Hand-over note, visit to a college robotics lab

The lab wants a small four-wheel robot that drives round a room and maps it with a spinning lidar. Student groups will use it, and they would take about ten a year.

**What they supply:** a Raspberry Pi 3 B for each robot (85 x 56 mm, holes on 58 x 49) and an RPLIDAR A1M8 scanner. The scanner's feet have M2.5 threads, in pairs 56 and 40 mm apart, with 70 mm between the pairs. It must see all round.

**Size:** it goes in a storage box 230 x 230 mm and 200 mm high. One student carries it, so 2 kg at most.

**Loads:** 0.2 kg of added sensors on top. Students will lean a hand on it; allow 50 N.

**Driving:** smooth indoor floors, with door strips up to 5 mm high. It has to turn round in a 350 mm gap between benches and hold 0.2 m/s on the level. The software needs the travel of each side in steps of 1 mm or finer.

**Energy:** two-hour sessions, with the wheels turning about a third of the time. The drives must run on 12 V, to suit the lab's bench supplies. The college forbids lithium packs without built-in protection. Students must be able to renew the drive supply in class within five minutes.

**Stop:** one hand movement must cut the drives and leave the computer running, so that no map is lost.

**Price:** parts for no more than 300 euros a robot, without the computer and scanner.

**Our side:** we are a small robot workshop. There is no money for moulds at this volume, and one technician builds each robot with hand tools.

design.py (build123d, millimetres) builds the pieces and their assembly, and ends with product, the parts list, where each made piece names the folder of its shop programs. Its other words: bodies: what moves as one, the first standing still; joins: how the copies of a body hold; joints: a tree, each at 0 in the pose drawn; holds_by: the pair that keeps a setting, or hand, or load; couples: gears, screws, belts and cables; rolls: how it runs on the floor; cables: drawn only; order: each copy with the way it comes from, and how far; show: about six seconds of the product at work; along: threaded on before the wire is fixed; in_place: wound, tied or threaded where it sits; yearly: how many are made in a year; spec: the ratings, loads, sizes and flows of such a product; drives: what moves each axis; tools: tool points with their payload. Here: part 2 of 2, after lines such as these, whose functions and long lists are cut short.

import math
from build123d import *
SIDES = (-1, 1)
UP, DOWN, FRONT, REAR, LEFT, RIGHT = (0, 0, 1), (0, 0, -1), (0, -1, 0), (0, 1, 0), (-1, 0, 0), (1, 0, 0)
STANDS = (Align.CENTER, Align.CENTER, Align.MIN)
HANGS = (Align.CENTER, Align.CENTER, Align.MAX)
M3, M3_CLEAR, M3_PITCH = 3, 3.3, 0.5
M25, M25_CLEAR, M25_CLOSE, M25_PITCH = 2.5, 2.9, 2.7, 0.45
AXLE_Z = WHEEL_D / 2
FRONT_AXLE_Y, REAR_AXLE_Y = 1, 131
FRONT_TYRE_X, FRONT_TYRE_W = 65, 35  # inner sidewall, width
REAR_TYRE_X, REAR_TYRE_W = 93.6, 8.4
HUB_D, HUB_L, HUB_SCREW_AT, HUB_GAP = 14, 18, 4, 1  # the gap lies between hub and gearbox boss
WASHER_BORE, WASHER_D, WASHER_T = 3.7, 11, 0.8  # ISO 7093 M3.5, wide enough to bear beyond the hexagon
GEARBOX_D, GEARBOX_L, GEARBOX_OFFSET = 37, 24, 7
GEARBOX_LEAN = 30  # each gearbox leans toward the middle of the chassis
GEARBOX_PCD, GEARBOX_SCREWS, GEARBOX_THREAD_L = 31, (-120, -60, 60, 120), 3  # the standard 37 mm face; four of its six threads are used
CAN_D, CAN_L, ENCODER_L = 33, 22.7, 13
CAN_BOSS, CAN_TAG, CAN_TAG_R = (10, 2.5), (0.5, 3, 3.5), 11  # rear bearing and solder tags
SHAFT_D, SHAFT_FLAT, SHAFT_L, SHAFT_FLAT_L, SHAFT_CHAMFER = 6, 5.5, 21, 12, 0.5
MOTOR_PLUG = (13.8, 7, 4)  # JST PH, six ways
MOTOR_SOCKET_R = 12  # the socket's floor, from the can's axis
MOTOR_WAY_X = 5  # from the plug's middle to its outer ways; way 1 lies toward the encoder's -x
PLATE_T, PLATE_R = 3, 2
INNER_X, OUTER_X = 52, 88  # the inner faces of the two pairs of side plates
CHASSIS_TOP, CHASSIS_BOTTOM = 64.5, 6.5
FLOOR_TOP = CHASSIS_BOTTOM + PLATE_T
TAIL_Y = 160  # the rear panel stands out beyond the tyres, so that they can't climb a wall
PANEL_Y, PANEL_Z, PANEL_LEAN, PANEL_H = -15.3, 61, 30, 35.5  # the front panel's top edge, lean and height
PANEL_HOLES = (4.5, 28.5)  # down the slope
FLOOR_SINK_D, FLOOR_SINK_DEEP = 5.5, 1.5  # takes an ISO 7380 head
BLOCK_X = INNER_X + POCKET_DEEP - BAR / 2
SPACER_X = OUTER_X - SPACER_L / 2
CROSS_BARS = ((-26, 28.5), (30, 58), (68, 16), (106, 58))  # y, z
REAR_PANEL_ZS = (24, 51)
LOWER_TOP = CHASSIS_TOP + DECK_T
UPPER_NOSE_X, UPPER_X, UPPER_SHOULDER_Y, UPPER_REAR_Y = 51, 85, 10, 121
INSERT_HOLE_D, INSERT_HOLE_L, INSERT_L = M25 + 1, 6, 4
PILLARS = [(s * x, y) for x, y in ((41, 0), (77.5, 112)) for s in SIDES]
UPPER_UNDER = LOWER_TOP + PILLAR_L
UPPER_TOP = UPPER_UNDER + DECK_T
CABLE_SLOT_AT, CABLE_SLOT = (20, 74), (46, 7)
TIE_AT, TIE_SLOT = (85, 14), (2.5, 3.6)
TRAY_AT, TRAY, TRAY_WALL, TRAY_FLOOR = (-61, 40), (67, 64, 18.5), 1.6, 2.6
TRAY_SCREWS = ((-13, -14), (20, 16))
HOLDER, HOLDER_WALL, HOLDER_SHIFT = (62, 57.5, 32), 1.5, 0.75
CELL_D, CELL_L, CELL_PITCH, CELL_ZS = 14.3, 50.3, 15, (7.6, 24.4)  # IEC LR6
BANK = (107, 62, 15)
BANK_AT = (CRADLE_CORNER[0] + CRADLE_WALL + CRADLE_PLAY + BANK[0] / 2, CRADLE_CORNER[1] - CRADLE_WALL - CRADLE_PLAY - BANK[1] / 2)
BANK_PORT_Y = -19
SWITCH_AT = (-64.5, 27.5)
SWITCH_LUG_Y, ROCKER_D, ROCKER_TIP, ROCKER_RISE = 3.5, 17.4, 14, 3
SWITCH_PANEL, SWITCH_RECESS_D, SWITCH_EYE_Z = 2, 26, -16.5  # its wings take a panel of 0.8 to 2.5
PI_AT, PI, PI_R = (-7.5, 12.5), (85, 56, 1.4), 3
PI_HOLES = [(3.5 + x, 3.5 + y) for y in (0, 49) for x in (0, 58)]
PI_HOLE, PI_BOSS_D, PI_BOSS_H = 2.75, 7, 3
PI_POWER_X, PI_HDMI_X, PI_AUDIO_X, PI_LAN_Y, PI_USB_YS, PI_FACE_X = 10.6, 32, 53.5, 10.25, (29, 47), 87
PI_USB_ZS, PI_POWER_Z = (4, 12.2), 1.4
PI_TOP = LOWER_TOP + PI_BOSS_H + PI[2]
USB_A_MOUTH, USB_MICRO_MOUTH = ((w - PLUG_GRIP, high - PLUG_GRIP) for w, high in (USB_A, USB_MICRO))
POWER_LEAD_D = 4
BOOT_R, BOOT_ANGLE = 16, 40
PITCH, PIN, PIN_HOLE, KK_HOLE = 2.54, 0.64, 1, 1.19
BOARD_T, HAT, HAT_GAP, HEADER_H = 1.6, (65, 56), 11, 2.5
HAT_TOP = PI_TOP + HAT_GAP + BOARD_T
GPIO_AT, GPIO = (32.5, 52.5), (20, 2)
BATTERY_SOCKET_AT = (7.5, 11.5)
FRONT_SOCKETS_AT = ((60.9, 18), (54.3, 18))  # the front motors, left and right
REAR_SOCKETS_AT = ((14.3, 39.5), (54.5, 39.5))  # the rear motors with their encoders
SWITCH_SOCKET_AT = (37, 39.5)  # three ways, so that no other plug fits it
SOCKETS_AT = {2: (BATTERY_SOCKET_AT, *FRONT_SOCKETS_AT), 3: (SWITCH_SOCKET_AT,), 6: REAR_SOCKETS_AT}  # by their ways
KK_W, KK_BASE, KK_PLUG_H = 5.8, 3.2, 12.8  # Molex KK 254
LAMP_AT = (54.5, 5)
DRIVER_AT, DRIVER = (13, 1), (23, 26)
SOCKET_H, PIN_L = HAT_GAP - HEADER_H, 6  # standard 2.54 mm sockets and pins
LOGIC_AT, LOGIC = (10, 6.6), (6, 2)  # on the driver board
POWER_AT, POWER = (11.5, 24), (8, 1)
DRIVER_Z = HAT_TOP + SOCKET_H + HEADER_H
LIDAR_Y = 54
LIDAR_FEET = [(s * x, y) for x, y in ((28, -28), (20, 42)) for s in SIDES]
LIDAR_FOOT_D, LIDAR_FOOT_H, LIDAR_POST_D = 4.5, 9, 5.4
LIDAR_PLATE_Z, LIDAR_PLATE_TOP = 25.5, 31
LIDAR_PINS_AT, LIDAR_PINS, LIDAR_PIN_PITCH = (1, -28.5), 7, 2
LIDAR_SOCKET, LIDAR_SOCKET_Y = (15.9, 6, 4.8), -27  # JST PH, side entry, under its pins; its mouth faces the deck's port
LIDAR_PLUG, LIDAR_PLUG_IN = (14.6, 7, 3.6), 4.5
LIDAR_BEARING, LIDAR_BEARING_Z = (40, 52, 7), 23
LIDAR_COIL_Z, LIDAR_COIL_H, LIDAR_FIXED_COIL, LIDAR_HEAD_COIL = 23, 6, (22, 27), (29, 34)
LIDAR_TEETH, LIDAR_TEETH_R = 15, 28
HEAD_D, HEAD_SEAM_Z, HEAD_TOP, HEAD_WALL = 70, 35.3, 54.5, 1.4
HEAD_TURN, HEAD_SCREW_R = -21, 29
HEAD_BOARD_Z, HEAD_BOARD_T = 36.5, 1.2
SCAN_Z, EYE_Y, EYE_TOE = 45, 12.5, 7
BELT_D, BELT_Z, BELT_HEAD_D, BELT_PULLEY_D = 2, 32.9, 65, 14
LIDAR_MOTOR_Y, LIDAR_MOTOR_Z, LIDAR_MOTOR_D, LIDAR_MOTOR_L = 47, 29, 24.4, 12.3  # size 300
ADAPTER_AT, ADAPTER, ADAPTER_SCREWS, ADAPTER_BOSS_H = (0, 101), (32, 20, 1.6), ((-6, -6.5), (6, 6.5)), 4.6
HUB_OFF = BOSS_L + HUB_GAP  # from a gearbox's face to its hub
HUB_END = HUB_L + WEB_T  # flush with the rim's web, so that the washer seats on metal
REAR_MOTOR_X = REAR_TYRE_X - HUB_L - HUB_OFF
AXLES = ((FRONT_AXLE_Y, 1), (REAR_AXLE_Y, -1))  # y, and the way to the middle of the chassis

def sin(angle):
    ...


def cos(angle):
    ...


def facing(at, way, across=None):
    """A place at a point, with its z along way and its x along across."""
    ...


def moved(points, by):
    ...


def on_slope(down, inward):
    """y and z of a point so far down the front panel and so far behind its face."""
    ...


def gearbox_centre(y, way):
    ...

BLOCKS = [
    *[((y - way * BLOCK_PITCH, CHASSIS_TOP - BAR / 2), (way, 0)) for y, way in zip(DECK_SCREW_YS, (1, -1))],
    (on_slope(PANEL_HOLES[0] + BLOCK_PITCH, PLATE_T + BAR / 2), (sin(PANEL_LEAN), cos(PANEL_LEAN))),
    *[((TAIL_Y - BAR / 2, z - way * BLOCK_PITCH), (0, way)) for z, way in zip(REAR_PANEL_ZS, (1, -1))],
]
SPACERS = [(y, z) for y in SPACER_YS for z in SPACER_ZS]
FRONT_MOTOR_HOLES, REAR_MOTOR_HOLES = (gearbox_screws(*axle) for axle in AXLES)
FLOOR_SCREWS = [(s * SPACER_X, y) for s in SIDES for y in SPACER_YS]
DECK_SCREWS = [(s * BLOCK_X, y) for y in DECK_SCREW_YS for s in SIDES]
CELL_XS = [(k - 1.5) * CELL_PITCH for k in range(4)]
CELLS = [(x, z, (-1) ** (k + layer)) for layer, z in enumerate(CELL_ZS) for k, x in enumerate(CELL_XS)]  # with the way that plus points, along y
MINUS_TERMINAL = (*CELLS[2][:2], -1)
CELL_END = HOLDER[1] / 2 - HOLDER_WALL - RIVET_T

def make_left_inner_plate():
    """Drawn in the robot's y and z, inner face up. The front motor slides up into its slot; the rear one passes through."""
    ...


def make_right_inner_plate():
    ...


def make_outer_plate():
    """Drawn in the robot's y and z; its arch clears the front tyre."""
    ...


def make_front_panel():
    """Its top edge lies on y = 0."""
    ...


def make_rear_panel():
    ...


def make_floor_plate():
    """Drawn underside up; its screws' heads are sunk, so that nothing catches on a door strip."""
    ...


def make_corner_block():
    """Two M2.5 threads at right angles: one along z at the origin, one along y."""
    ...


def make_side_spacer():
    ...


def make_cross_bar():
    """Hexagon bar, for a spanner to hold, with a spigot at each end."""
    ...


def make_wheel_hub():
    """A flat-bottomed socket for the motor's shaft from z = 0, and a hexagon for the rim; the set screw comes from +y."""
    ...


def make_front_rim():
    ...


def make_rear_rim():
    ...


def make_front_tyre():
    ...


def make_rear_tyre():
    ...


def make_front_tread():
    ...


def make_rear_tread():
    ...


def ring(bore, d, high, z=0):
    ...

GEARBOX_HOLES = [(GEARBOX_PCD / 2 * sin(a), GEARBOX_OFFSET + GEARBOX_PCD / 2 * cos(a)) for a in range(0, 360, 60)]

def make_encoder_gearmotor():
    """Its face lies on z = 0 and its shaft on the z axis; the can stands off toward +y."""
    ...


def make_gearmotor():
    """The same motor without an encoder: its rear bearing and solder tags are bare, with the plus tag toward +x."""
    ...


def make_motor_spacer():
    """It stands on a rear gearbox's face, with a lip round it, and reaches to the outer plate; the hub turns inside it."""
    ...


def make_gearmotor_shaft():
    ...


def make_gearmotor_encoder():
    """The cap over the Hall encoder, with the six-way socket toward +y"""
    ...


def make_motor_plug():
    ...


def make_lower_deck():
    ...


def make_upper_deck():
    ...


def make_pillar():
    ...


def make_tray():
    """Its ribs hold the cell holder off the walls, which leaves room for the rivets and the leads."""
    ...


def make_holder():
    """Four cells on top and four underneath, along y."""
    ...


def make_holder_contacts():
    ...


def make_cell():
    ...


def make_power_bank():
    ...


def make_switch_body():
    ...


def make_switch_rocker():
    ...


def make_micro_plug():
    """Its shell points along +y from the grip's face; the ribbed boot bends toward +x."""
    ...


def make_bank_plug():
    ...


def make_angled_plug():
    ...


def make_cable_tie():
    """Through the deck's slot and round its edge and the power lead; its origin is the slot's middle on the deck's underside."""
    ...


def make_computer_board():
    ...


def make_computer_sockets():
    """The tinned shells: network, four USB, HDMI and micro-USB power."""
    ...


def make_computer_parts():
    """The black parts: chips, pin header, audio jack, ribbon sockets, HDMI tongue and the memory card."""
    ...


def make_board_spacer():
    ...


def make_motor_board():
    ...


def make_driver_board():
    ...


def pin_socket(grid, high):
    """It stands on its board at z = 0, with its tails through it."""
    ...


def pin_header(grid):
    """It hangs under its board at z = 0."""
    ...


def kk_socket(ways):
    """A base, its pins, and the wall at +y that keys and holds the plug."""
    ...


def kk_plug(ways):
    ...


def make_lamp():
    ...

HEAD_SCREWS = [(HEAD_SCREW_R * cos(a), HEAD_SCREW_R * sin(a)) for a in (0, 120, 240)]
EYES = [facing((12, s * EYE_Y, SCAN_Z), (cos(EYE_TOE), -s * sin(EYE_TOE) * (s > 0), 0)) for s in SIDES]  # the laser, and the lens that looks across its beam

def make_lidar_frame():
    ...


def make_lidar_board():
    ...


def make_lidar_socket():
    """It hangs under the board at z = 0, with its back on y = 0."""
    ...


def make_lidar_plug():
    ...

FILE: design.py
def make_lidar_foot():
    with BuildPart() as foot:
        with BuildSketch():
            RegularPolygon(LIDAR_FOOT_D / 2, 6, major_radius=False)
        extrude(amount=LIDAR_FOOT_H)
        Cylinder(M25 / 2, 7, align=STANDS, mode=Mode.SUBTRACT)
    return foot.part


def make_lidar_screw():
    with BuildPart() as screw:
        Cylinder(1.9, 1.3, align=STANDS)
        fillet(screw.edges().group_by(Axis.Z)[-1], 0.7)
        with Locations((0, 0, 1.3)):
            Box(2.2, 0.5, 1.4, mode=Mode.SUBTRACT)
            Box(0.5, 2.2, 1.4, mode=Mode.SUBTRACT)
    return screw.part


def make_lidar_rotor():
    bore, r, groove = LIDAR_HEAD_COIL[1] / 2, HEAD_D / 2, BELT_HEAD_D / 2
    under, seat = LIDAR_PLATE_TOP + 0.4, LIDAR_BEARING_Z + LIDAR_BEARING[2]
    with BuildPart() as rotor:
        with BuildSketch(Plane.XZ):
            Polygon(
                (bore, LIDAR_BEARING_Z - 1), (LIDAR_BEARING[0] / 2, LIDAR_BEARING_Z - 1), (LIDAR_BEARING[0] / 2, seat), (LIDAR_BEARING[0] / 2 + 1.5, seat),
                (LIDAR_BEARING[0] / 2 + 1.5, BELT_Z + 0.7), (LIDAR_TEETH_R + 1.5, BELT_Z + 0.7), (LIDAR_TEETH_R + 1.5, under), (groove + 0.6, under),
                (groove + 0.6, BELT_Z + 1.2), (r, BELT_Z + 1.2), (r, HEAD_SEAM_Z), (bore, HEAD_SEAM_Z), align=None,
            )
            with Locations((groove, BELT_Z)):
                Circle(BELT_D / 2, mode=Mode.SUBTRACT)
        revolve(axis=Axis.Z)
        chamfer(rotor.edges().filter_by(GeomType.CIRCLE).filter_by(lambda e: abs(e.radius - r) < 0.01), 0.35)
        with Locations(*[(x, y, HEAD_SEAM_Z) for x, y in HEAD_SCREWS]):
            Cylinder(2.5, HEAD_TOP - 3 - HEAD_SEAM_Z, align=STANDS)
        with Locations((0, 0, HEAD_SEAM_Z)):
            with PolarLocations(21, 3, 60):
                Cylinder(2.5, HEAD_BOARD_Z - HEAD_SEAM_Z, align=STANDS)
            with Locations((-LIDAR_TEETH_R + 1, 0)):
                Box(5, 5, 6, mode=Mode.SUBTRACT)  # the window through which the teeth are read
    return rotor.part


def make_lidar_cap():
    with BuildPart() as cap:
        with Locations((0, 0, HEAD_SEAM_Z)):
            Cylinder(HEAD_D / 2, HEAD_TOP - HEAD_SEAM_Z, align=STANDS)
            fillet(cap.edges().group_by(Axis.Z)[-1], 1)
            Cylinder(HEAD_D / 2 - HEAD_WALL, HEAD_TOP - HEAD_SEAM_Z - HEAD_WALL, align=STANDS, mode=Mode.SUBTRACT)
        with Locations((0, 0, HEAD_TOP)):
            Hole(15, 0.25)
            with Locations(*HEAD_SCREWS):
                Cylinder(3.2, 3, align=HANGS)
                Hole(2.2, 1.5)
        for eye, d in zip(EYES, (8, 12)):
            with Locations(eye):
                Cylinder(d / 2, HEAD_D / 2, align=STANDS, mode=Mode.SUBTRACT)
    return cap.part


def make_lidar_head_board():
    with BuildPart() as board:
        with Locations((0, 0, HEAD_BOARD_Z)):
            Cylinder(25.5, HEAD_BOARD_T, align=STANDS)
            Cylinder(2.5, 8, align=HANGS)  # the light link's sender
            with Locations((-LIDAR_TEETH_R + 1.5, 0)):
                Box(3.5, 4, 3, align=HANGS)  # the tooth sensor
            with Locations((-12, 0, HEAD_BOARD_T)):
                Box(10, 10, 1.4, align=STANDS)
            with Locations((1.4, EYE_Y, HEAD_BOARD_T)):
                Box(1.2, 16, 13, align=STANDS)  # the line sensor's board
    return board.part


def make_lidar_optics():
    with BuildPart() as optics:
        with Locations((8, 0, HEAD_BOARD_Z + HEAD_BOARD_T)):
            Box(12, 2 * EYE_Y + 15, 14, align=STANDS)
        with Locations(EYES[1]):
            Cylinder(5.5, 15, align=STANDS)
            with Locations((0, 0, 15)):
                Hole(4, 1.5)
    return optics.part


def make_lidar_laser():
    with BuildPart() as laser:
        with Locations(EYES[0] * Pos(0, 0, 18)):
            Cylinder(3.3, 16, align=HANGS)
            Hole(1.8, 1.5)
    return laser.part


def make_lidar_motor():
    with BuildPart() as motor:
        Cylinder(LIDAR_MOTOR_D / 2, LIDAR_MOTOR_L, align=HANGS)
        Cylinder(3, 1.2, align=STANDS)
        with Locations((0, 0, 1.2)):
            Hole(1.02, 10)
        with Locations(*[(s * 8, 0, -LIDAR_MOTOR_L) for s in SIDES]):
            Box(0.4, 2, 2, align=HANGS)
    return motor.part


def make_lidar_pulley():
    """The pulley with the motor's shaft in it."""
    with BuildPart() as pulley:
        with Locations((0, 0, BELT_Z - LIDAR_MOTOR_Z)):
            Cylinder(BELT_PULLEY_D / 2 + 0.8, 3)
            Torus(BELT_PULLEY_D / 2, BELT_D / 2, mode=Mode.SUBTRACT)
            Cylinder(2.5, 3, align=STANDS)
        Cylinder(1, 16)
    return pulley.part


def make_lidar_belt():
    r1, r2 = BELT_HEAD_D / 2, BELT_PULLEY_D / 2
    a = math.asin((r1 - r2) / LIDAR_MOTOR_Y)
    p1, p2 = (r1 * math.cos(a), r1 * math.sin(a)), (r2 * math.cos(a), LIDAR_MOTOR_Y + r2 * math.sin(a))
    with BuildPart() as belt:
        with BuildLine() as middle:
            Line(p1, p2)
            ThreePointArc(p2, (0, LIDAR_MOTOR_Y + r2), (-p2[0], p2[1]))
            Line((-p2[0], p2[1]), (-p1[0], p1[1]))
            ThreePointArc((-p1[0], p1[1]), (0, -r1), p1)
        with BuildSketch(Plane(origin=(*p1, 0), z_dir=(-math.sin(a), math.cos(a), 0))):
            Circle(BELT_D / 2)
        sweep(path=middle.wire())
    return belt.part


def make_lidar_adapter():
    """It hangs under the deck, with the lidar's socket at -x and a micro-USB socket at +x."""
    with BuildPart() as adapter:
        Box(*ADAPTER, align=HANGS)
        with Locations(*ADAPTER_SCREWS):
            Hole(2.7 / 2)
        with Locations((0, 0, -ADAPTER[2])):
            Box(5, 5, 1, align=HANGS)
            with Locations((-ADAPTER[0] / 2, 0)):
                Box(6, 17.5, 5, align=(Align.MIN, Align.CENTER, Align.MAX))  # with its keyed plug in it
            with Locations((ADAPTER[0] / 2, 0, -PI_POWER_Z)):
                Box(5.6, 7.8, 2 * PI_POWER_Z, align=(Align.MAX, Align.CENTER, Align.CENTER))
                Box(9, *USB_MICRO_MOUTH, mode=Mode.SUBTRACT)
    return adapter.part


# ---------------------------------------------------------------- standard fasteners; a screw's shank points to -z


def screw(d, length, head, key):
    """head: the corners of the head's half section, from the bearing face up; key: across the flats of its socket, or None for a cross."""
    top = head[-1][1]
    with BuildPart() as part:
        with BuildSketch(Plane.XZ):
            Polygon((0, -length), (d / 2 - 0.3, -length), (d / 2, 0.3 - length), *head, (0, top), align=None)
        revolve(axis=Axis.Z)
        with BuildSketch(Plane.XY.offset(top)):
            if key:
                RegularPolygon(key / 2, 6, major_radius=False)
            else:
                Rectangle(d, 0.6)
                Rectangle(0.6, d)
        extrude(amount=-0.45 * d, mode=Mode.SUBTRACT)
    return part.part


def cap_screw(length):
    return screw(M25, length, ((1.25, 0), (2.25, 0), (2.25, 2.25), (2, 2.5)), 2)


def countersunk_screw(d, length, key):
    """ISO 10642; its head's top lies on z = 0."""
    return screw(d, length, ((d / 2, -0.62 * d), (1.12 * d, 0)), key)


def domed_screw(d, length, head_d, rim_h, high, key):
    with BuildPart() as part:
        with BuildSketch(Plane.XZ):
            with BuildLine():
                Polyline((0.26 * head_d, high), (0, high), (0, -length), (d / 2 - 0.3, -length), (d / 2, 0.3 - length), (d / 2, 0), (head_d / 2, 0), (head_d / 2, rim_h))
                RadiusArc((head_d / 2, rim_h), (0.26 * head_d, high), -head_d / 2)
            make_face()
        revolve(axis=Axis.Z)
        with BuildSketch(Plane.XY.offset(high)):
            if key:
                RegularPolygon(key / 2, 6, major_radius=False)
            else:
                Rectangle(d, 0.6)
                Rectangle(0.6, d)
        extrude(amount=-0.7 * high, mode=Mode.SUBTRACT)
    return part.part


def make_lock_nut():
    """ISO 10511 M3."""
    with BuildPart() as nut:
        with BuildSketch():
            RegularPolygon(5.5 / 2, 6, major_radius=False)
        extrude(amount=2.4)
        with Locations((0, 0, 2.4)):
            Cone(2.6, 2.2, 1.6, align=STANDS)
        Hole(M3 / 2)
    return nut.part


# ---------------------------------------------------------------- places

LIDAR_AT = Pos(0, LIDAR_Y, UPPER_TOP)
HEAD_AT = LIDAR_AT * Rot(0, 0, HEAD_TURN)
LIDAR_MOTOR_AT = LIDAR_AT * Pos(0, LIDAR_MOTOR_Y, LIDAR_MOTOR_Z)
COMPUTER_AT = Pos(*PI_AT, PI_TOP)
HAT_AT = Pos(*PI_AT, HAT_TOP)
HOLDER_AT = Pos(TRAY_AT[0], TRAY_AT[1] + HOLDER_SHIFT, LOWER_TOP + TRAY_FLOOR)
ROCKER_AT = Pos(*SWITCH_AT, UPPER_TOP) * Rot(0, 0, -90)
MICRO_PLUG_AT = COMPUTER_AT * Pos(PI_POWER_X, -3, PI_POWER_Z)
BANK_PLUG_AT = Pos(BANK_AT[0] + BANK[0] / 2 + 2, BANK_AT[1] + BANK_PORT_Y, LOWER_TOP + BANK[2] / 2)
ANGLED_PLUG_AT = COMPUTER_AT * Pos(PI_FACE_X + 1, PI_USB_YS[0], PI_USB_ZS[1])
ADAPTER_PLACE = Pos(*ADAPTER_AT, UPPER_UNDER - ADAPTER_BOSS_H)
ADAPTER_PLUG_AT = ADAPTER_PLACE * facing((ADAPTER[0] / 2 + 2, 0, -ADAPTER[2] - PI_POWER_Z), DOWN, FRONT)
LIDAR_SOCKET_AT = LIDAR_AT * Pos(LIDAR_PINS_AT[0], LIDAR_SOCKET_Y, LIDAR_FOOT_H)
LIDAR_PLUG_AT = LIDAR_SOCKET_AT * Pos(0, LIDAR_SOCKET[1] - LIDAR_PLUG_IN, -LIDAR_SOCKET[2] / 2)
CORNERS = [(s, x, y, way) for x, (y, way) in zip((INNER_X, REAR_MOTOR_X), AXLES) for s in SIDES]  # front left, front right, rear left, rear right; x is the gearbox's face
FRONT_CORNERS, REAR_CORNERS = CORNERS[:2], CORNERS[2:]
PANEL_FACE = (0, -cos(PANEL_LEAN), sin(PANEL_LEAN))


def on_axle(s, x, y):
    """On a wheel's axis, with z outward and y up."""
    return facing((s * x, y, AXLE_Z), (s, 0, 0), (0, s, 0))


def on_plate(s, x, at, inward=False):
    """A screw through a side plate."""
    return facing((s * x, *at), (-s if inward else s, 0, 0))


def side_plate(x, way):
    """Its underside at x, and its top face looking that way along x."""
    return facing((x, 0, 0), (way, 0, 0), (0, way, 0))


def motor_place(s, x, y, way):
    return on_axle(s, x, y) * Rot(0, 0, -s * way * GEARBOX_LEAN)


def encoder_place(s, x, y, way):
    return facing((s * (x - GEARBOX_L - CAN_L), *gearbox_centre(y, way)), (s, 0, 0), (0, 0, -s * way))


if __name__ == "__main__":
    outer_plate, block, spacer, cross_bar, motor_spacer = make_outer_plate(), make_corner_block(), make_side_spacer(), make_cross_bar(), make_motor_spacer()
    gearmotor, encoder_gearmotor, shaft, encoder, motor_plug = make_gearmotor(), make_encoder_gearmotor(), make_gearmotor_shaft(), make_gearmotor_encoder(), make_motor_plug()
    hub, front_rim, front_tyre, front_tread = make_wheel_hub(), make_front_rim(), make_front_tyre(), make_front_tread()
    rear_rim, rear_tyre, rear_tread = make_rear_rim(), make_rear_tyre(), make_rear_tread()
    pillar, cell, board_spacer = make_pillar(), make_cell(), make_board_spacer()
    lidar_foot, lidar_screw = make_lidar_foot(), make_lidar_screw()
    socket_2, plug_2, socket_6, plug_6 = kk_socket(2), kk_plug(2), kk_socket(6), kk_plug(6)
    cap_8, set_screw = cap_screw(8), screw(M3, 4, ((1.5, 0),), 1.5)
    tray_screw, motor_screw, board_screw = countersunk_screw(M3, 10, 2), domed_screw(M3, 6, 5.6, 1.1, 2.4, None), domed_screw(M25, 18, 5, 0.9, 2.1, None)
    wheel_screw, rear_motor_screw = (domed_screw(M3, length, 5.7, 0.25, 1.65, 2) for length in (6, 25))
    button_6, button_8 = (domed_screw(M25, length, 4.7, 0.2, 1.4, 1.5) for length in (6, 8))
    washer = ring(WASHER_BORE, WASHER_D, WASHER_T)
    insert, lock_nut, micro_plug = ring(M25, INSERT_HOLE_D, INSERT_L, -INSERT_L), make_lock_nut(), make_micro_plug()

    assembly = Compound(children=[
        side_plate(-INNER_X - PLATE_T, 1) * make_left_inner_plate(),  # Left inner plate-1
        side_plate(INNER_X + PLATE_T, -1) * make_right_inner_plate(),  # Right inner plate-1
        *[side_plate(x, 1) * outer_plate for x in (-OUTER_X - PLATE_T, OUTER_X)],  # Outer plate
        facing((0, *on_slope(0, PLATE_T)), PANEL_FACE, RIGHT) * make_front_panel(),  # Front panel-1
        facing((0, TAIL_Y, 0), REAR, LEFT) * make_rear_panel(),  # Rear panel-1
        facing((0, 0, FLOOR_TOP), DOWN, LEFT) * make_floor_plate(),  # Floor plate-1
        *[facing((s * BLOCK_X, *at), RIGHT, (0, *way)) * block for s in SIDES for at, way in BLOCKS],  # Corner block
        *[Pos(s * SPACER_X, *at) * spacer for s in SIDES for at in SPACERS],  # Side spacer
        *[facing((0, *at), RIGHT, REAR) * cross_bar for at in CROSS_BARS],  # Cross bar
        *[on_plate(s, INNER_X + PLATE_T, at) * cap_8 for s in SIDES for at, _ in BLOCKS],  # Block screw
        *[on_plate(s, INNER_X + PLATE_T, at) * cap_8 for s in SIDES for at in CROSS_BARS],  # Bar screw
        *[on_plate(s, INNER_X, at, True) * cap_8 for s in SIDES for at in SPACERS],  # Spacer screw
        *[on_plate(s, OUTER_X + PLATE_T, at) * cap_8 for s in SIDES for at in SPACERS],  # Side screw
        *[facing((s * BLOCK_X, *on_slope(PANEL_HOLES[0], 0)), PANEL_FACE) * cap_8 for s in SIDES],  # Front screw
        *[facing((s * BLOCK_X, TAIL_Y + PLATE_T, z), REAR) * cap_8 for s in SIDES for z in REAR_PANEL_ZS],  # Rear screw
        *[facing((*at, CHASSIS_BOTTOM + FLOOR_SINK_DEEP), DOWN) * button_6 for at in FLOOR_SCREWS],  # Floor screw
        *[motor_place(*corner) * gearmotor for corner in FRONT_CORNERS],  # Gearmotor
        *[on_axle(s, x, y) * shaft for s, x, y, _ in FRONT_CORNERS],  # Gearmotor shaft
        *[on_plate(s, INNER_X + PLATE_T, at) * motor_screw for s in SIDES for at in FRONT_MOTOR_HOLES],  # Motor screw
        *[motor_place(*corner) * encoder_gearmotor for corner in REAR_CORNERS],  # Encoder gearmotor
        *[on_axle(s, x, y) * shaft for s, x, y, _ in REAR_CORNERS],  # Encoder gearmotor shaft
        *[encoder_place(*corner) * encoder for corner in REAR_CORNERS],  # Gearmotor encoder
        *[encoder_place(*corner) * motor_plug for corner in REAR_CORNERS],  # Motor plug
        *[motor_place(*corner) * motor_spacer for corner in REAR_CORNERS],  # Motor spacer
        *[on_plate(s, OUTER_X + PLATE_T, at) * rear_motor_screw for s in SIDES for at in REAR_MOTOR_HOLES],  # Rear motor screw
        *[on_axle(s, x + HUB_OFF, y) * hub for s, x, y, _ in CORNERS],  # Wheel hub
        *[Pos(s * (x + HUB_OFF + HUB_SCREW_AT), y, AXLE_Z + SHAFT_FLAT - SHAFT_D / 2 + 4) * set_screw for s, x, y, _ in CORNERS],  # Set screw
        *[on_axle(s, FRONT_TYRE_X, FRONT_AXLE_Y) * front_rim for s in SIDES],  # Front rim
        *[on_axle(s, FRONT_TYRE_X, FRONT_AXLE_Y) * front_tyre for s in SIDES],  # Front tyre
        *[on_axle(s, FRONT_TYRE_X, FRONT_AXLE_Y) * front_tread for s in SIDES],  # Front tread
        *[on_axle(s, REAR_TYRE_X, REAR_AXLE_Y) * rear_rim for s in SIDES],  # Rear rim
        *[on_axle(s, REAR_TYRE_X, REAR_AXLE_Y) * rear_tyre for s in SIDES],  # Rear tyre
        *[on_axle(s, REAR_TYRE_X, REAR_AXLE_Y) * rear_tread for s in SIDES],  # Rear tread
        *[on_axle(s, x + HUB_OFF + HUB_END, y) * washer for s, x, y, _ in CORNERS],  # Wheel washer
        *[on_axle(s, x + HUB_OFF + HUB_END + WASHER_T, y) * wheel_screw for s, x, y, _ in CORNERS],  # Wheel screw
        Pos(0, 0, CHASSIS_TOP) * make_lower_deck(),  # Lower deck-1
        *[Pos(*at, LOWER_TOP) * cap_8 for at in DECK_SCREWS],  # Deck screw
        *[Pos(*at, LOWER_TOP) * pillar for at in PILLARS],  # Pillar
        *[facing((*at, z), way) * insert for z, way in ((LOWER_TOP, DOWN), (UPPER_UNDER, UP)) for at in PILLARS],  # Pillar insert
        *[facing((*at, z), way) * button_6 for z, way in ((CHASSIS_TOP, DOWN), (UPPER_TOP, UP)) for at in PILLARS],  # Pillar screw
        Pos(0, 0, UPPER_UNDER) * make_upper_deck(),  # Upper deck-1
        Pos(*TRAY_AT, LOWER_TOP) * make_tray(),  # Tray-1
        *[Pos(*at, LOWER_TOP + TRAY_FLOOR) * tray_screw for at in moved(TRAY_SCREWS, TRAY_AT)],  # Tray screw
        *[facing((*at, CHASSIS_TOP), DOWN) * lock_nut for at in moved(TRAY_SCREWS, TRAY_AT)],  # Tray nut
        HOLDER_AT * make_holder(),  # Cell holder-1
        HOLDER_AT * make_holder_contacts(),  # Cell holder contacts-1
        *[HOLDER_AT * facing((x, way * (CELL_END - CELL_L), z), (0, way, 0)) * cell for x, z, way in CELLS],  # Cell
        Pos(*BANK_AT, LOWER_TOP) * make_power_bank(),  # Power bank-1
        ROCKER_AT * make_switch_body(),  # Switch body-1
        ROCKER_AT * make_switch_rocker(),  # Switch rocker-1
        *[place * micro_plug for place in (MICRO_PLUG_AT, ADAPTER_PLUG_AT)],  # Micro USB plug
        BANK_PLUG_AT * make_bank_plug(),  # Power bank plug-1
        ANGLED_PLUG_AT * make_angled_plug(),  # Angled USB plug-1
        Pos(*TIE_AT, CHASSIS_TOP) * make_cable_tie(),  # Cable tie-1
        *[Pos(*at, LOWER_TOP + PI_BOSS_H) * insert for at in moved(PI_HOLES, PI_AT)],  # Insert
        COMPUTER_AT * make_computer_board(),  # Computer board-1
        COMPUTER_AT * make_computer_sockets(),  # Computer sockets-1
        COMPUTER_AT * make_computer_parts(),  # Computer parts-1
        *[COMPUTER_AT * Pos(*at) * board_spacer for at in PI_HOLES],  # Board spacer
        *[HAT_AT * Pos(*at) * board_screw for at in PI_HOLES],  # Board screw
        HAT_AT * Pos(0, 0, -BOARD_T) * make_motor_board(),  # Motor board-1
        HAT_AT * facing((*GPIO_AT, -BOARD_T), DOWN, RIGHT) * pin_socket(GPIO, SOCKET_H),  # GPIO socket-1
        HAT_AT * Pos(*DRIVER_AT) * Pos(*LOGIC_AT) * pin_socket(LOGIC, SOCKET_H),  # Logic socket-1
        HAT_AT * Pos(*DRIVER_AT) * Pos(*POWER_AT) * pin_socket(POWER, SOCKET_H),  # Power socket-1
        *[HAT_AT * Pos(*at) * socket_2 for at in SOCKETS_AT[2]],  # Two way socket
        *[HAT_AT * Pos(*at) * plug_2 for at in SOCKETS_AT[2]],  # Two way plug
        HAT_AT * Pos(*SWITCH_SOCKET_AT) * kk_socket(3),  # Three way socket-1
        HAT_AT * Pos(*SWITCH_SOCKET_AT) * kk_plug(3),  # Three way plug-1
        *[HAT_AT * Pos(*at) * socket_6 for at in SOCKETS_AT[6]],  # Six way socket
        *[HAT_AT * Pos(*at) * plug_6 for at in SOCKETS_AT[6]],  # Six way plug
        HAT_AT * Pos(*LAMP_AT, 1.5) * make_lamp(),  # Lamp-1
        Pos(*PI_AT, DRIVER_Z) * Pos(*DRIVER_AT) * make_driver_board(),  # Driver board-1
        Pos(*PI_AT, DRIVER_Z) * Pos(*DRIVER_AT) * Pos(*LOGIC_AT) * pin_header(LOGIC),  # Logic header-1
        Pos(*PI_AT, DRIVER_Z) * Pos(*DRIVER_AT) * Pos(*POWER_AT) * pin_header(POWER),  # Power header-1
        LIDAR_AT * make_lidar_frame(),  # Lidar frame-1
        LIDAR_AT * make_lidar_board(),  # Lidar board-1
        LIDAR_SOCKET_AT * make_lidar_socket(),  # Lidar socket-1
        LIDAR_PLUG_AT * make_lidar_plug(),  # Lidar plug-1
        *[LIDAR_AT * Pos(*at) * lidar_foot for at in LIDAR_FEET],  # Lidar foot
        *[LIDAR_AT * Pos(*at, LIDAR_PLATE_TOP - 1.6) * lidar_screw for at in LIDAR_FEET],  # Lidar screw
        *[HEAD_AT * Pos(*at, HEAD_TOP - 1.5) * lidar_screw for at in HEAD_SCREWS],  # Lidar screw
        LIDAR_AT * ring(46.1, *LIDAR_BEARING[1:], LIDAR_BEARING_Z),  # Lidar bearing outer ring-1
        LIDAR_AT * ring(LIDAR_BEARING[0], 46, LIDAR_BEARING[2], LIDAR_BEARING_Z),  # Lidar bearing inner ring-1
        LIDAR_AT * ring(*LIDAR_FIXED_COIL, LIDAR_COIL_H, LIDAR_COIL_Z),  # Lidar fixed coil-1
        LIDAR_AT * ring(*LIDAR_HEAD_COIL, LIDAR_COIL_H, LIDAR_COIL_Z),  # Lidar head coil-1
        HEAD_AT * make_lidar_rotor(),  # Lidar rotor-1
        HEAD_AT * make_lidar_cap(),  # Lidar cap-1
        HEAD_AT * make_lidar_head_board(),  # Lidar head board-1
        HEAD_AT * make_lidar_optics(),  # Lidar optics-1
        HEAD_AT * make_lidar_laser(),  # Lidar laser-1
        LIDAR_MOTOR_AT * make_lidar_motor(),  # Lidar motor-1
        LIDAR_MOTOR_AT * make_lidar_pulley(),  # Lidar pulley-1
        LIDAR_AT * Pos(0, 0, BELT_Z) * make_lidar_belt(),  # Lidar belt-1
        *[facing((*at, UPPER_UNDER), DOWN) * button_8 for at in moved(LIDAR_FEET, (0, LIDAR_Y))],  # Foot screw
        ADAPTER_PLACE * make_lidar_adapter(),  # Lidar adapter-1
        *[ADAPTER_PLACE * facing((*at, 0), DOWN) * insert for at in ADAPTER_SCREWS],  # Adapter insert
        *[ADAPTER_PLACE * facing((*at, -ADAPTER[2]), DOWN) * button_6 for at in ADAPTER_SCREWS],  # Adapter screw
    ])


# ---------------------------------------------------------------- product


def copies(name, first, last=None):
    """Copies first to last of a piece; with one number, that many."""
    return [f"{name}-{k}" for k in (range(first, last + 1) if last else range(1, first + 1))]

def made(folder, material, finish):
    return {"folder": folder, "material": material, "finish": finish}


def bought(name, material, finish, grams, **more):
    return {"bought": name, "material": material, "finish": finish, "grams": grams, **more}


def tapped(d, pitch, points, z0, z1):
    return [{"male": False, "d": d, "pitch": pitch, "from": [*p, z0], "to": [*p, z1]} for p in points]


def spot(place, *at):
    return tuple(round(v, 2) for v in (place * Pos(*at)).position)


def lead(d, finish, start, points, end):
    """A cable through points, which leaves the first along start and reaches the last along end."""
    ways = [start, *(tuple(round(v, 3) for v in ((Vector(b) - Vector(a)).normalized() + (Vector(c) - Vector(b)).normalized()).normalized()) for a, b, c in zip(points, points[1:], points[2:])), end]
    return {"d": d, "finish": finish, "through": [["frame", list(p), list(w)] for p, w in zip(points, ways)]}


def plug_top(at, pin):
    """Where a core leaves a plug on the motor board; pin counts half pitches from the plug's middle."""
    return spot(HAT_AT, at[0] + pin * PITCH / 2, at[1] - 0.4, KK_BASE + KK_PLUG_H)


def boot_end(plug_at):
    return spot(plug_at, BOOT_R * (1 - cos(BOOT_ANGLE)), -16 - BOOT_R * sin(BOOT_ANGLE), 0)


def motor_lead(d, finish, top, crest, slot_x, below, end):
    """From a plug on the motor board over its rear edge, down through the deck's slot, and on through the points below."""
    y = CABLE_SLOT_AT[1]
    points = [top, ((top[0] + slot_x) / 2, (top[1] + y) / 2, crest), (slot_x, y, crest - 15), (slot_x, y, LOWER_TOP + 4), (slot_x, y, CHASSIS_TOP - 4), *below]
    cable = lead(d, finish, UP, points, end)
    for place in cable["through"][2:5]:
        place[2] = list(DOWN)
    return cable


def front_core(k, finish, pin, slot_x):
    """One core of a front motor's lead; it is soldered to its tag, the red one to plus on both sides."""
    s = SIDES[k]
    x, y, z = tag = spot(motor_place(*FRONT_CORNERS[k]), pin * CAN_TAG_R, GEARBOX_OFFSET + CAN_TAG[1] / 2, 1 - GEARBOX_L - CAN_L - CAN_TAG[2])
    return motor_lead(1.2, finish, plug_top(FRONT_SOCKETS_AT[k], pin), 115 + s * 1.5, slot_x, [(x, 34, 47 - 4 * s * pin), (x, y + 12, z + 8), tag], (0, -sin(GEARBOX_LEAN), -cos(GEARBOX_LEAN)))


def rear_core(k, d, finish, pin, slot_x, across):
    """A rear motor's red or black core, or its encoder's four; across is its place in the motor's plug, the same on both sides."""
    end = spot(encoder_place(*REAR_CORNERS[k]), across, MOTOR_SOCKET_R + MOTOR_PLUG[1], -ENCODER_L / 2)
    return motor_lead(d, finish, plug_top(REAR_SOCKETS_AT[k], pin), 110, slot_x, [end], REAR)


WHEELS = ("front left", "front right", "rear left", "rear right")
LIDAR = "360 degree laser scanner RPLIDAR A1M8 with its belt and brushed DC motor, 5 V 0.4 A, class 1"
GEARMOTOR = "gear motor 37 mm, JGB37-520, 12 V, 50:1, 120 rpm, 0.15 N m, stall 0.8 N m at 1.5 A"
ENCODER_GEARMOTOR = f"{GEARMOTOR}, Hall encoder"
GEARMOTOR_THREADS = tapped(M3, M3_PITCH, GEARBOX_HOLES, 0, -GEARBOX_THREAD_L)
TREAD = "RTV silicone rubber, white, brushed on and cured in place"
COMPUTER = "single-board computer Raspberry Pi 3 B, 5 V 4 W, with memory card"
CELL_HOLDER = "battery holder 8 x AA, two layers, leads, 12 V"
SWITCH = "round rocker switch with solder lugs and key rib, hole 20, on-off, 10 A 250 V"
BLACK, GREY, WHITE, GREEN, BRIGHT = "#1b1c1d plastic", "#7d8490 plastic", "#f1f2f5 plastic", "#1c5f3a plastic", "aluminium"
# Machine screws are bought with a nylon locking patch, because liquid threadlocker crazes polycarbonate; they go by their plain standards here
CAP_SCREW = {"bought": "ISO4762 M2.5x8", "finish": "blackened steel"}
BUTTON_SCREW = {"bought": "ISO7380 M2.5x6", "finish": "stainless steel"}
HEAD_COPIES = ["Lidar rotor-1", "Lidar cap-1", "Lidar head board-1", "Lidar optics-1", "Lidar laser-1", "Lidar head coil-1", "Lidar bearing inner ring-1", *copies("Lidar screw", 5, 7)]
LIDAR_COPIES = ["Lidar frame-1", "Lidar board-1", "Lidar socket-1", *copies("Lidar foot", 4), *copies("Lidar screw", 4), "Lidar bearing outer ring-1", "Lidar fixed coil-1", "Lidar motor-1", "Lidar pulley-1", "Lidar belt-1", *HEAD_COPIES]
HUBS = copies("Wheel hub", 4)
MOTORS, SHAFTS = (copies(f"Gearmotor{part}", 2) + copies(f"Encoder gearmotor{part}", 2) for part in ("", " shaft"))
HANDS = ("Left", "Right")
RIMS, TYRES, TREADS = (copies(f"Front {part}", 2) + copies(f"Rear {part}", 2) for part in ("rim", "tyre", "tread"))
OUTWARD = [[s, 0, 0] for s, *_ in CORNERS]
KK_SOCKETS, KK_PLUGS = ([name for word, ways in (("Two", 2), ("Three", 3), ("Six", 6)) for name in copies(f"{word} way {part}", len(SOCKETS_AT[ways]))] for part in ("socket", "plug"))
BOARD_SOCKETS = ["Logic socket-1", "Power socket-1", *KK_SOCKETS, "Lamp-1"]


def put(what, way, travel=30):
    return {"put": [what] if isinstance(what, str) else what, "from": list(way), "travel": travel}


def side_steps(k):
    """One inner plate with its blocks and spacers; k is 0 on the left and 1 on the right."""
    out, inward = (SIDES[k], 0, 0), (-SIDES[k], 0, 0)
    share = lambda name, n: copies(name, k * n + 1, k * n + n)
    return [
        {"put": [f"{HANDS[k]} inner plate-1"]},
        put(share("Corner block", len(BLOCKS)), inward), put(share("Block screw", len(BLOCKS)), out),
        put(share("Side spacer", 4), out), put(share("Spacer screw", 4), inward),
    ]


def hub_steps(k):
    """A hub is pushed on until the shaft's end meets its floor, and locked there."""
    return [put(HUBS[k], OUTWARD[k]), put(f"Set screw-{k + 1}", UP, 40)]


def drive_steps(k):
    """One side's motors: the front one goes into the frame from below, the rear one from the side, on its outer plate."""
    out, screws = OUTWARD[k], lambda name: copies(name, 4 * k + 1, 4 * k + 4)
    return [
        put([MOTORS[k], SHAFTS[k]], DOWN, 60), put(screws("Motor screw"), out), *hub_steps(k),
        {"group": f"rear drive {k + 1}", "steps": [
            {"put": [MOTORS[k + 2], SHAFTS[k + 2], f"Gearmotor encoder-{k + 1}"]}, *hub_steps(k + 2),
            put(f"Motor spacer-{k + 1}", out, 40), put(f"Outer plate-{k + 1}", out), put(screws("Rear motor screw"), out),
        ]},
        put(f"@rear drive {k + 1}", out, 90), put(screws("Side screw"), out),
    ]


HOLDER_FRONT = -HOLDER[1] / 2 - 1.4
LUGS = [spot(ROCKER_AT, 2.4, -SWITCH_LUG_Y, SWITCH_EYE_Z), spot(ROCKER_AT, 0, SWITCH_LUG_Y + 0.4, SWITCH_EYE_Z)]
RED_CORE, BLACK_CORE, GREY_LEAD = "red plastic", "black plastic", "grey plastic"
LEAD_X, LEAD_Z = TIE_AT[0] + 6, LOWER_TOP + POWER_LEAD_D / 2 + 0.1

product = {
    "name": "Four-wheel lidar mapping robot",
    "yearly": 10,
    "pieces": {
        "Left inner plate": made("left_inner_plate", "PC", BLACK),
        "Right inner plate": made("right_inner_plate", "PC", BLACK),
        "Outer plate": made("outer_plate", "PC", BLACK),
        "Front panel": made("front_panel", "PC", BLACK),
        "Rear panel": made("rear_panel", "PC", BLACK),
        "Floor plate": made("floor_plate", "PC", BLACK),
        "Corner block": made("corner_block", "aluminium 6061-T6", BRIGHT),
        "Side spacer": made("side_spacer", "aluminium 6061-T6", BRIGHT),
        "Cross bar": made("cross_bar", "aluminium 6061-T6", BRIGHT),
        "Wheel hub": made("wheel_hub", "aluminium 6061-T6", BRIGHT),
        "Motor spacer": made("motor_spacer", "PA12", BLACK),
        "Front rim": made("front_rim", "PA12", BLACK),
        "Rear rim": made("rear_rim", "PA12", BLACK),
        "Front tyre": made("front_tyre", "foam", "black rubber"),
        "Rear tyre": made("rear_tyre", "foam", "black rubber"),
        "Front tread": bought(TREAD, "silicone", "#dcdee0 plastic", 4.8),
        "Rear tread": bought(TREAD, "silicone", "#dcdee0 plastic", 1.4),
        "Lower deck": made("lower_deck", "PLA", GREY),
        "Upper deck": made("upper_deck", "PLA", WHITE),
        "Pillar": made("pillar", "PLA", GREY),
        "Tray": made("tray", "PLA", WHITE),
        "Motor board": made("motor_board", "FR4", GREEN),
        "Driver board": made("driver_board", "FR4", GREEN),
        "Gearmotor": bought(GEARMOTOR, "steel", "blackened steel", 128, threads=GEARMOTOR_THREADS),
        "Gearmotor shaft": bought(GEARMOTOR, "steel", "steel", 7),
        "Encoder gearmotor": bought(ENCODER_GEARMOTOR, "steel", "blackened steel", 128, threads=GEARMOTOR_THREADS),
        "Encoder gearmotor shaft": bought(ENCODER_GEARMOTOR, "steel", "steel", 7),
        "Gearmotor encoder": bought(ENCODER_GEARMOTOR, "PA6", BLACK, 6),
        "Motor plug": bought("crimp plug JST PH, 6 ways, 2 A", "PA6", WHITE, 0.4),
        "Cell holder": bought(CELL_HOLDER, "PP", BLACK, 17),
        "Cell holder contacts": bought(CELL_HOLDER, "spring steel, nickel plated", "nickel", 4, flexible=True),
        "Cell": {"bought": "CELL AA", "finish": "#c9412f paint", "grams": 23},
        "Power bank": bought("USB power bank 5000 mAh, 5 V 3 A, with protection circuit and thermistor", "ABS", "#2a2b2d plastic", 120),
        "Switch body": bought(SWITCH, "PA6", BLACK, 4),
        "Switch rocker": bought(SWITCH, "PC", BLACK, 1.6),
        "Micro USB plug": bought("USB plug, micro-B, moulded on its lead, 3 A", "PVC", BLACK, 3),
        "Power bank plug": bought("USB plug, USB-A, moulded on the power lead, 3 A", "PVC", BLACK, 6),
        "Angled USB plug": bought("USB plug, USB-A, angled, moulded on the lidar's lead", "PVC", BLACK, 4),
        "Cable tie": bought("cable tie 2.5 x 100, nylon, 80 N", "PA6", "#1558d6 plastic", 0.3, flexible=True),
        "Computer board": bought(COMPUTER, "FR4", "#2f8a48 plastic", 17),
        "Computer sockets": bought(COMPUTER, "steel", "nickel", 18),
        "Computer parts": bought(COMPUTER, "PBT", BLACK, 7),
        "Board spacer": bought("round spacer M2.5 x 11, bore 2.7, outside 5, nylon", "PA6", WHITE, 0.2),
        "GPIO socket": bought("HAT socket strip, 40 ways at 2.54 mm", "PBT", BLACK, 3),
        "Logic socket": bought("board-to-board connector: pin header, female 2x6, 2.54 mm pitch, 8.5 mm high", "PBT", BLACK, 0.7),
        "Power socket": bought("board-to-board connector: pin header, female 1x8, 2.54 mm pitch, 8.5 mm high, 3 A a pin", "PBT", BLACK, 0.5),
        "Logic header": bought("board-to-board connector: pin header 2x6, 2.54 mm pitch, straight", "PBT", BLACK, 0.6),
        "Power header": bought("board-to-board connector: pin header 1x8, 2.54 mm pitch, straight, 3 A a pin", "PBT", BLACK, 0.4),
        "Two way socket": bought("board connector Molex KK 254, 2 ways, 4 A", "PA6", WHITE, 0.3),
        "Two way plug": bought("crimp plug Molex KK 254, 2 ways, 4 A", "PA6", WHITE, 0.4),
        "Three way socket": bought("board connector Molex KK 254, 3 ways, 4 A", "PA6", WHITE, 0.4),
        "Three way plug": bought("crimp plug Molex KK 254, 3 ways, 4 A", "PA6", WHITE, 0.5),
        "Six way socket": bought("board connector Molex KK 254, 6 ways, 4 A", "PA6", WHITE, 0.7),
        "Six way plug": bought("crimp plug Molex KK 254, 6 ways, 4 A", "PA6", WHITE, 1.2),
        "Lamp": bought("red LED, 3 mm, 2 V 20 mA", "epoxy", "#e0231c plastic", 0.1),
        "Lidar frame": bought(LIDAR, "ABS", BLACK, 30),
        "Lidar board": bought(LIDAR, "FR4", "#15181a plastic", 17.6),
        "Lidar socket": bought(LIDAR, "PA6", "#b9bdbf plastic", 0.4),
        "Lidar plug": bought("crimp plug JST PH, 7 ways, 2 A", "PA6", WHITE, 0.4),
        "Lidar foot": bought(LIDAR, "brass", "blackened steel", 1.2, threads=tapped(M25, M25_PITCH, [(0, 0)], 0, 7)),
        "Lidar screw": bought(LIDAR, "steel", "blackened steel", 0.1),
        "Lidar bearing outer ring": bought(LIDAR, "bearing steel", "ground steel", 17),
        "Lidar bearing inner ring": bought(LIDAR, "bearing steel", "ground steel", 14),
        "Lidar fixed coil": bought(LIDAR, "copper", "copper", 5),
        "Lidar head coil": bought(LIDAR, "copper", "copper", 6),
        "Lidar rotor": bought(LIDAR, "ABS", BLACK, 13),
        "Lidar cap": bought(LIDAR, "ABS", BLACK, 11),
        "Lidar head board": bought(LIDAR, "FR4", GREEN, 8),
        "Lidar optics": bought(LIDAR, "aluminium", BLACK, 13),
        "Lidar laser": bought(LIDAR, "brass", "nickel", 4),
        "Lidar motor": bought(LIDAR, "steel", "blackened steel", 21.6),
        "Lidar pulley": bought(LIDAR, "acetal", BLACK, 1),
        "Lidar belt": bought(LIDAR, "rubber", "black rubber", 0.8, flexible=True),
        "Lidar adapter": bought("USB to serial adapter board CP2102 for the lidar, 5 V", "FR4", "#15181a plastic", 4),
        **{name: CAP_SCREW for name in ("Block screw", "Bar screw", "Spacer screw", "Side screw", "Front screw", "Rear screw", "Deck screw")},
        **{name: BUTTON_SCREW for name in ("Floor screw", "Pillar screw", "Adapter screw")},
        "Foot screw": {"bought": "ISO7380 M2.5x8", "finish": "stainless steel"},
        "Rear motor screw": {"bought": "ISO7380 M3x25", "finish": "blackened steel"},
        "Tray screw": {"bought": "ISO10642 M3x10", "finish": "blackened steel"},
        "Motor screw": {"bought": "ISO7045 M3x6", "finish": "blackened steel"},
        "Set screw": {"bought": "ISO4026 M3x4", "finish": "blackened steel"},
        "Wheel screw": {"bought": "ISO7380 M3x6", "finish": "blackened steel"},
        "Wheel washer": bought("large or penny washer ISO7093 M3.5, 11 x 0.8", "steel", "blackened steel", 0.53),
        "Board screw": {"bought": "ISO7045 M2.5x18"},
        **{name: {"bought": "INSERT M2.5x4"} for name in ("Insert", "Pillar insert", "Adapter insert")},
        "Tray nut": {"bought": "ISO10511 M3"},
    },
    "bodies": {
        "frame": [],
        **{f"{name} wheel": [SHAFTS[k], HUBS[k], RIMS[k], TYRES[k], TREADS[k], f"Set screw-{k + 1}", f"Wheel washer-{k + 1}", f"Wheel screw-{k + 1}"] for k, name in enumerate(WHEELS)},
        "lidar head": HEAD_COPIES,
        "lidar pulley": ["Lidar pulley-1"],
        "rocker": ["Switch rocker-1"],
    },
    "joins": [
        *[[tyre_copy, rim_copy, "glue"] for tyre_copy, rim_copy in zip(TYRES, RIMS)],
        *[[tread_copy, tyre_copy, "glue"] for tread_copy, tyre_copy in zip(TREADS, TYRES)],  # the silicone bonds to the foam as it cures
        *[[rim_copy, hub_copy, "press"] for rim_copy, hub_copy in zip(RIMS, HUBS)],
        # The inserts are drawn without their knurl, which stands 0.15 to 0.25 proud of the hole all round and is melted into its wall
        *[[name, "Lower deck-1", "press"] for name in copies("Insert", 4)],
        *[[name, f"Pillar-{k % 4 + 1}", "press"] for k, name in enumerate(copies("Pillar insert", 8))],
        *[[name, "Upper deck-1", "press"] for name in copies("Adapter insert", 2)],
        # Plugs hold by their spring contacts and friction ramps, and are pulled by hand
        *[[f"Motor plug-{k}", f"Gearmotor encoder-{k}", "press"] for k in (1, 2)],
        ["Lidar plug-1", "Lidar socket-1", "press"],
        *[[f"{name} header-1", f"{name} socket-1", "press"] for name in ("Logic", "Power")],
        *[[plug_copy, socket_copy, "press"] for plug_copy, socket_copy in zip(KK_PLUGS, KK_SOCKETS)],
        ["GPIO socket-1", "Computer parts-1", "press"],
        ["Micro USB plug-1", "Computer sockets-1", "press"],
        ["Micro USB plug-2", "Lidar adapter-1", "press"],
        ["Angled USB plug-1", "Computer sockets-1", "press"],
        ["Power bank plug-1", "Power bank-1", "press"],
        *[[name, "Motor board-1", "solder"] for name in ("GPIO socket-1", *BOARD_SOCKETS)],
        *[[f"{name} header-1", "Driver board-1", "solder"] for name in ("Logic", "Power")],
        ["Computer sockets-1", "Computer board-1", "solder"],
        *[[name, "Cell holder-1", "snap"] for name in copies("Cell", 8)],  # the springs' push holds them as much as the ears do
        # To change cells: undo four screws, pull the USB and switch plugs, and set the upper deck aside; then pull the holder's own plug, and lift the holder out
        ["Cell holder-1", "Tray-1", "rests"],
        ["Power bank-1", "Lower deck-1", "glue"],  # double-sided tape
        ["Cable tie-1", "Lower deck-1", "tie"],
        ["Switch body-1", "Upper deck-1", "snap"],
    ],
    "joints": [
        *[{"name": name, "type": "hinge", "on": "frame", "moves": f"{name} wheel", "at": [s * (x + HUB_OFF), y, AXLE_Z], "axis": [1, 0, 0]} for name, (s, x, y, _) in zip(WHEELS, CORNERS)],
        {"name": "scan", "type": "hinge", "on": "frame", "moves": "lidar head", "at": spot(LIDAR_AT, 0, 0, LIDAR_BEARING_Z + LIDAR_BEARING[2] / 2), "axis": UP},
        {"name": "scan motor", "type": "hinge", "on": "frame", "moves": "lidar pulley", "at": spot(LIDAR_MOTOR_AT, 0, 0, 0), "axis": UP},
        {"name": "switch", "type": "hinge", "on": "frame", "moves": "rocker", "at": spot(ROCKER_AT, 0, 0, 0), "axis": REAR, "range": [0, 2 * ROCKER_TIP], "holds_by": ["Switch rocker-1", "Switch body-1"]},
    ],
    "couples": [{"follows": "scan motor", "drive": "scan", "between": ["Lidar pulley-1", "Lidar rotor-1"], "belt": "Lidar belt-1"}],
    "drives": [
        # The two wheels of a side are steered as one. Their peak is what the bridge's current limit leaves each: 0.75 of the 1.5 A that give 0.8 N m
        *[{"joint": name, "by": [MOTORS[k], SHAFTS[k]], "rated": 0.15, "peak": 0.4, "speed": 720} for k, name in enumerate(WHEELS)],
        {"joint": "scan", "by": ["Lidar motor-1", "Lidar pulley-1"], "rated": 0.0025, "peak": 0.012, "speed": 3600},
    ],
    "rolls": {"along": FRONT, "wheels": [[name, copy] for name, copy in zip(WHEELS, TREADS)]},
    "tools": [{"on": "Upper deck-1", "at": [0, 5, UPPER_TOP], "payload_kg": 0.2}],  # it carries no cargo; this is an allowance for added sensors
    # 12 V rail: eight AA cells, 3 A at most -> red and black lead -> the holder's own plug J1 -> resettable fuse F1 (holds 1.5 A, trips at 3 A)
    #   -> J8 -> rocker switch (the stop: it cuts all four drives) -> J8 -> driver board, two DRV8871 bridges, each limited to 1.5 A.
    #   Bridge B -> J3 -> front left motor, and J6 -> rear left motor; bridge A -> J2 -> front right motor, and J7 -> rear right motor. One core in each contact.
    #   On all four sockets pin 1 is the bridge's OUT1, whose red core goes to the motor's plus, and pin 2 is OUT2, so the two wheels of a side turn the same way.
    #   Both rear leads are crimped alike, from the pin of J6 or J7 to the way of the motor's plug: 1 -> 1 plus, 2 -> 6 minus, 3 -> 2 ground, 4 -> 3 A, 5 -> 4 B, 6 -> 5 3.3 V
    #   Each motor (8 ohm, 0.28 A at its rated torque) has a resettable fuse, F2 to F5, that holds 0.35 A and trips at 0.7 A:
    #   a side that stalls gives each motor 0.75 A, and a motor that jams alone takes over 1 A, so both are cut off.
    #   The computer ramps starts and reversals over 0.5 s, to 0.3 A a motor; spent cells (9.6 V, 2 ohm) then still give 7 V, and the bridges need 6.5.
    # 5 V rail: power bank, 3 A -> thick USB lead -> computer (0.8 A) -> angled USB lead -> adapter -> seven-core lead -> lidar (0.4 A) -> two cores -> scan motor.
    # 3.3 V rail: computer's header, 20 mA -> J6 and J7 -> four-core leads -> the encoder of each side, whose channels come back on the same lead.
    # The USB, lidar and encoder leads are each drawn as one cable
    "cables": [
        lead(POWER_LEAD_D, "#2b2b2d plastic", (sin(BOOT_ANGLE), -cos(BOOT_ANGLE), 0), [boot_end(MICRO_PLUG_AT), (28, -30.5, 71.5), (48, -26.5, 70.5), (69, -15.5, 70), (83.5, -2, 69.6), (LEAD_X, TIE_AT[1], LEAD_Z), (LEAD_X, 40, LEAD_Z), (LEAD_X - 1, 66, 70), spot(BANK_PLUG_AT, 27, 0, 0)], LEFT),
        lead(3, "black rubber", REAR, [spot(ANGLED_PLUG_AT, 7.5, 14, 0), (81, 76, 94), (64, 86, 108), boot_end(ADAPTER_PLUG_AT)], (-cos(BOOT_ANGLE), sin(BOOT_ANGLE), 0)),
        lead(2.4, GREY_LEAD, LEFT, [spot(ADAPTER_PLACE, -ADAPTER[0] / 2, 0, -4), (-29, 88, 108), (-12, 66, 106), (0, LIDAR_Y + 2, UPPER_UNDER - 0.5), spot(LIDAR_PLUG_AT, 0, LIDAR_PLUG[1], 0)], FRONT),
        *[lead(0.8, colour, DOWN, [spot(LIDAR_MOTOR_AT, s * 8, 0, -LIDAR_MOTOR_L - 2), spot(LIDAR_AT, s * 8, LIDAR_MOTOR_Y - 1, LIDAR_FOOT_H + BOARD_T)], DOWN) for s, colour in zip(SIDES, (BLACK_CORE, RED_CORE))],
        lead(1.4, RED_CORE, UP, [spot(HOLDER_AT, CELL_XS[3], HOLDER_FRONT, CELL_ZS[0]), spot(HOLDER_AT, CELL_XS[3], HOLDER_FRONT, 19), (-38, 9, 101), (-31, 12, 107), (-19, 17, 100.5), (-7, 21, 107), plug_top(BATTERY_SOCKET_AT, -1)], DOWN),
        lead(1.4, BLACK_CORE, UP, [spot(HOLDER_AT, MINUS_TERMINAL[0], HOLDER_FRONT, CELL_ZS[0]), spot(HOLDER_AT, MINUS_TERMINAL[0] + 4, HOLDER_FRONT, 17), (-45, 9, 102), (-28, 20, 111), (-6, 25, 110), plug_top(BATTERY_SOCKET_AT, 1)], DOWN),
        lead(1.4, RED_CORE, FRONT, [LUGS[0], (-61, 18.5, 106), (-44, 28, 110), (-20, 34, 113), (4, 31, 113), (27, 44, 111), plug_top(SWITCH_SOCKET_AT, 2)], DOWN),
        lead(1.4, RED_CORE, RIGHT, [LUGS[1], (-44, 32, 108), (-20, 38, 111), (4, 35, 111), (22, 45, 109), plug_top(SWITCH_SOCKET_AT, -2)], DOWN),
        *[front_core(k, finish, pin, x + pin) for k, x in enumerate((19, 23)) for finish, pin in ((RED_CORE, 1), (BLACK_CORE, -1))],
        *[rear_core(k, d, finish, pin, x + pin, across) for k, x in enumerate((6, 35)) for d, finish, pin, across in ((1.2, RED_CORE, 5, -MOTOR_WAY_X), (1.2, BLACK_CORE, 3, MOTOR_WAY_X), (2.2, GREY_LEAD, -2, 0))],
    ],
    "order": [
        *side_steps(0),
        put(copies("Cross bar", 4), RIGHT, 60),
        put(copies("Bar screw", 4), LEFT),
        {"group": "right side", "steps": side_steps(1)},
        put("@right side", RIGHT, 60),
        put(copies("Bar screw", 5, 8), RIGHT),
        *drive_steps(0),
        *drive_steps(1),
        put(copies("Motor plug", 2), FRONT, 12),
        put("Floor plate-1", DOWN),
        put(copies("Floor screw", 4), DOWN),
        put("Front panel-1", PANEL_FACE),
        put(copies("Front screw", 2), PANEL_FACE),
        put("Rear panel-1", REAR),
        put(copies("Rear screw", 4), REAR),
        *[{"group": f"pillar {k}", "steps": [{"put": [f"Pillar-{k}"]}, put(f"Pillar insert-{k}", DOWN), put(f"Pillar insert-{k + 4}", UP)]} for k in range(1, 5)],
        {"group": "lower deck", "steps": [
            {"put": ["Lower deck-1"]}, put(copies("Insert", 4), UP), put("Tray-1", UP), put(copies("Tray screw", 2), UP), put(copies("Tray nut", 2), DOWN),
            *[put(f"@pillar {k}", UP) for k in range(1, 5)], put(copies("Pillar screw", 4), DOWN),
        ]},
        put("@lower deck", UP),
        put(copies("Deck screw", 4), UP, 60),
        put(["Computer board-1", "Computer sockets-1", "Computer parts-1"], UP, 60),
        put(copies("Board spacer", 4), UP, 60),
        {"group": "motor board", "steps": [{"put": ["Motor board-1"]}, put("GPIO socket-1", DOWN), put(BOARD_SOCKETS, UP)]},
        put("@motor board", UP, 60),
        put(copies("Board screw", 4), UP, 60),
        {"group": "driver board", "steps": [{"put": ["Driver board-1"]}, put(["Logic header-1", "Power header-1"], DOWN)]},
        put("@driver board", UP),
        put(KK_PLUGS[1:3] + KK_PLUGS[4:], UP),
        {"group": "cells", "steps": [{"put": ["Cell holder-1", "Cell holder contacts-1"]}, put(copies("Cell", 4), DOWN), put(copies("Cell", 5, 8), UP)]},
        put("@cells", UP, 60),
        put(["Two way plug-1", "Three way plug-1"], UP),  # the holder's, and the switch's on its slack leads
        put("Power bank-1", UP, 60),
        put("Power bank plug-1", RIGHT, 15),
        put("Micro USB plug-1", FRONT),
        put("Angled USB plug-1", RIGHT),
        {"put": ["Cable tie-1"], "in_place": "tied"},
        {"group": "lidar", "steps": [{"put": LIDAR_COPIES}, put("Lidar plug-1", REAR, 10)]},
        {"group": "upper deck", "steps": [
            {"put": ["Upper deck-1"]}, put(copies("Adapter insert", 2), DOWN), put("@lidar", UP), put(copies("Foot screw", 4), DOWN),
            put("Lidar adapter-1", DOWN), put(copies("Adapter screw", 2), DOWN), put("Micro USB plug-2", RIGHT),
            put(["Switch body-1", "Switch rocker-1"], UP),
        ]},
        put("@upper deck", UP),
        put(copies("Pillar screw", 5, 8), UP, 60),
        *[step for k, name in enumerate(WHEELS) for step in (
            {"group": f"{name} wheel", "steps": [{"put": [RIMS[k]]}, put(TYRES[k], OUTWARD[k], 45), {"put": [TREADS[k]], "in_place": "poured"}]},
            put(f"@{name} wheel", OUTWARD[k], 40), put(f"Wheel washer-{k + 1}", OUTWARD[k], 40), put(f"Wheel screw-{k + 1}", OUTWARD[k], 40),
        )],
    ],
    "show": [
        {"move": {"switch": 2 * ROCKER_TIP}, "seconds": 0.4},
        {"light": True, "move": {"scan": 360}, "seconds": 1},
        {"move": {"roll": 250, "scan": 1440}, "seconds": 2.2, "steady": True},
        {"move": {"scan": 1800}, "seconds": 0.7, "steady": True},
        {"move": {"roll": 0, "scan": 2880}, "seconds": 2.2, "steady": True},
    ],
    "spec": {
        "size": [205, 199, 177], "grams": 1750, "volts": 12, "run_hours": 2,
        "loads": [
            *[{"on": "Upper deck-1", "newtons": 50, "way": DOWN, "at": [*at, UPPER_TOP]} for at in ((UPPER_X - 5, UPPER_SHOULDER_Y + 2), (0, UPPER_REAR_Y - 5))],
            *[{"joint": name, "newton_metres": 0.8} for name in WHEELS[::2]],
        ],
    },
}
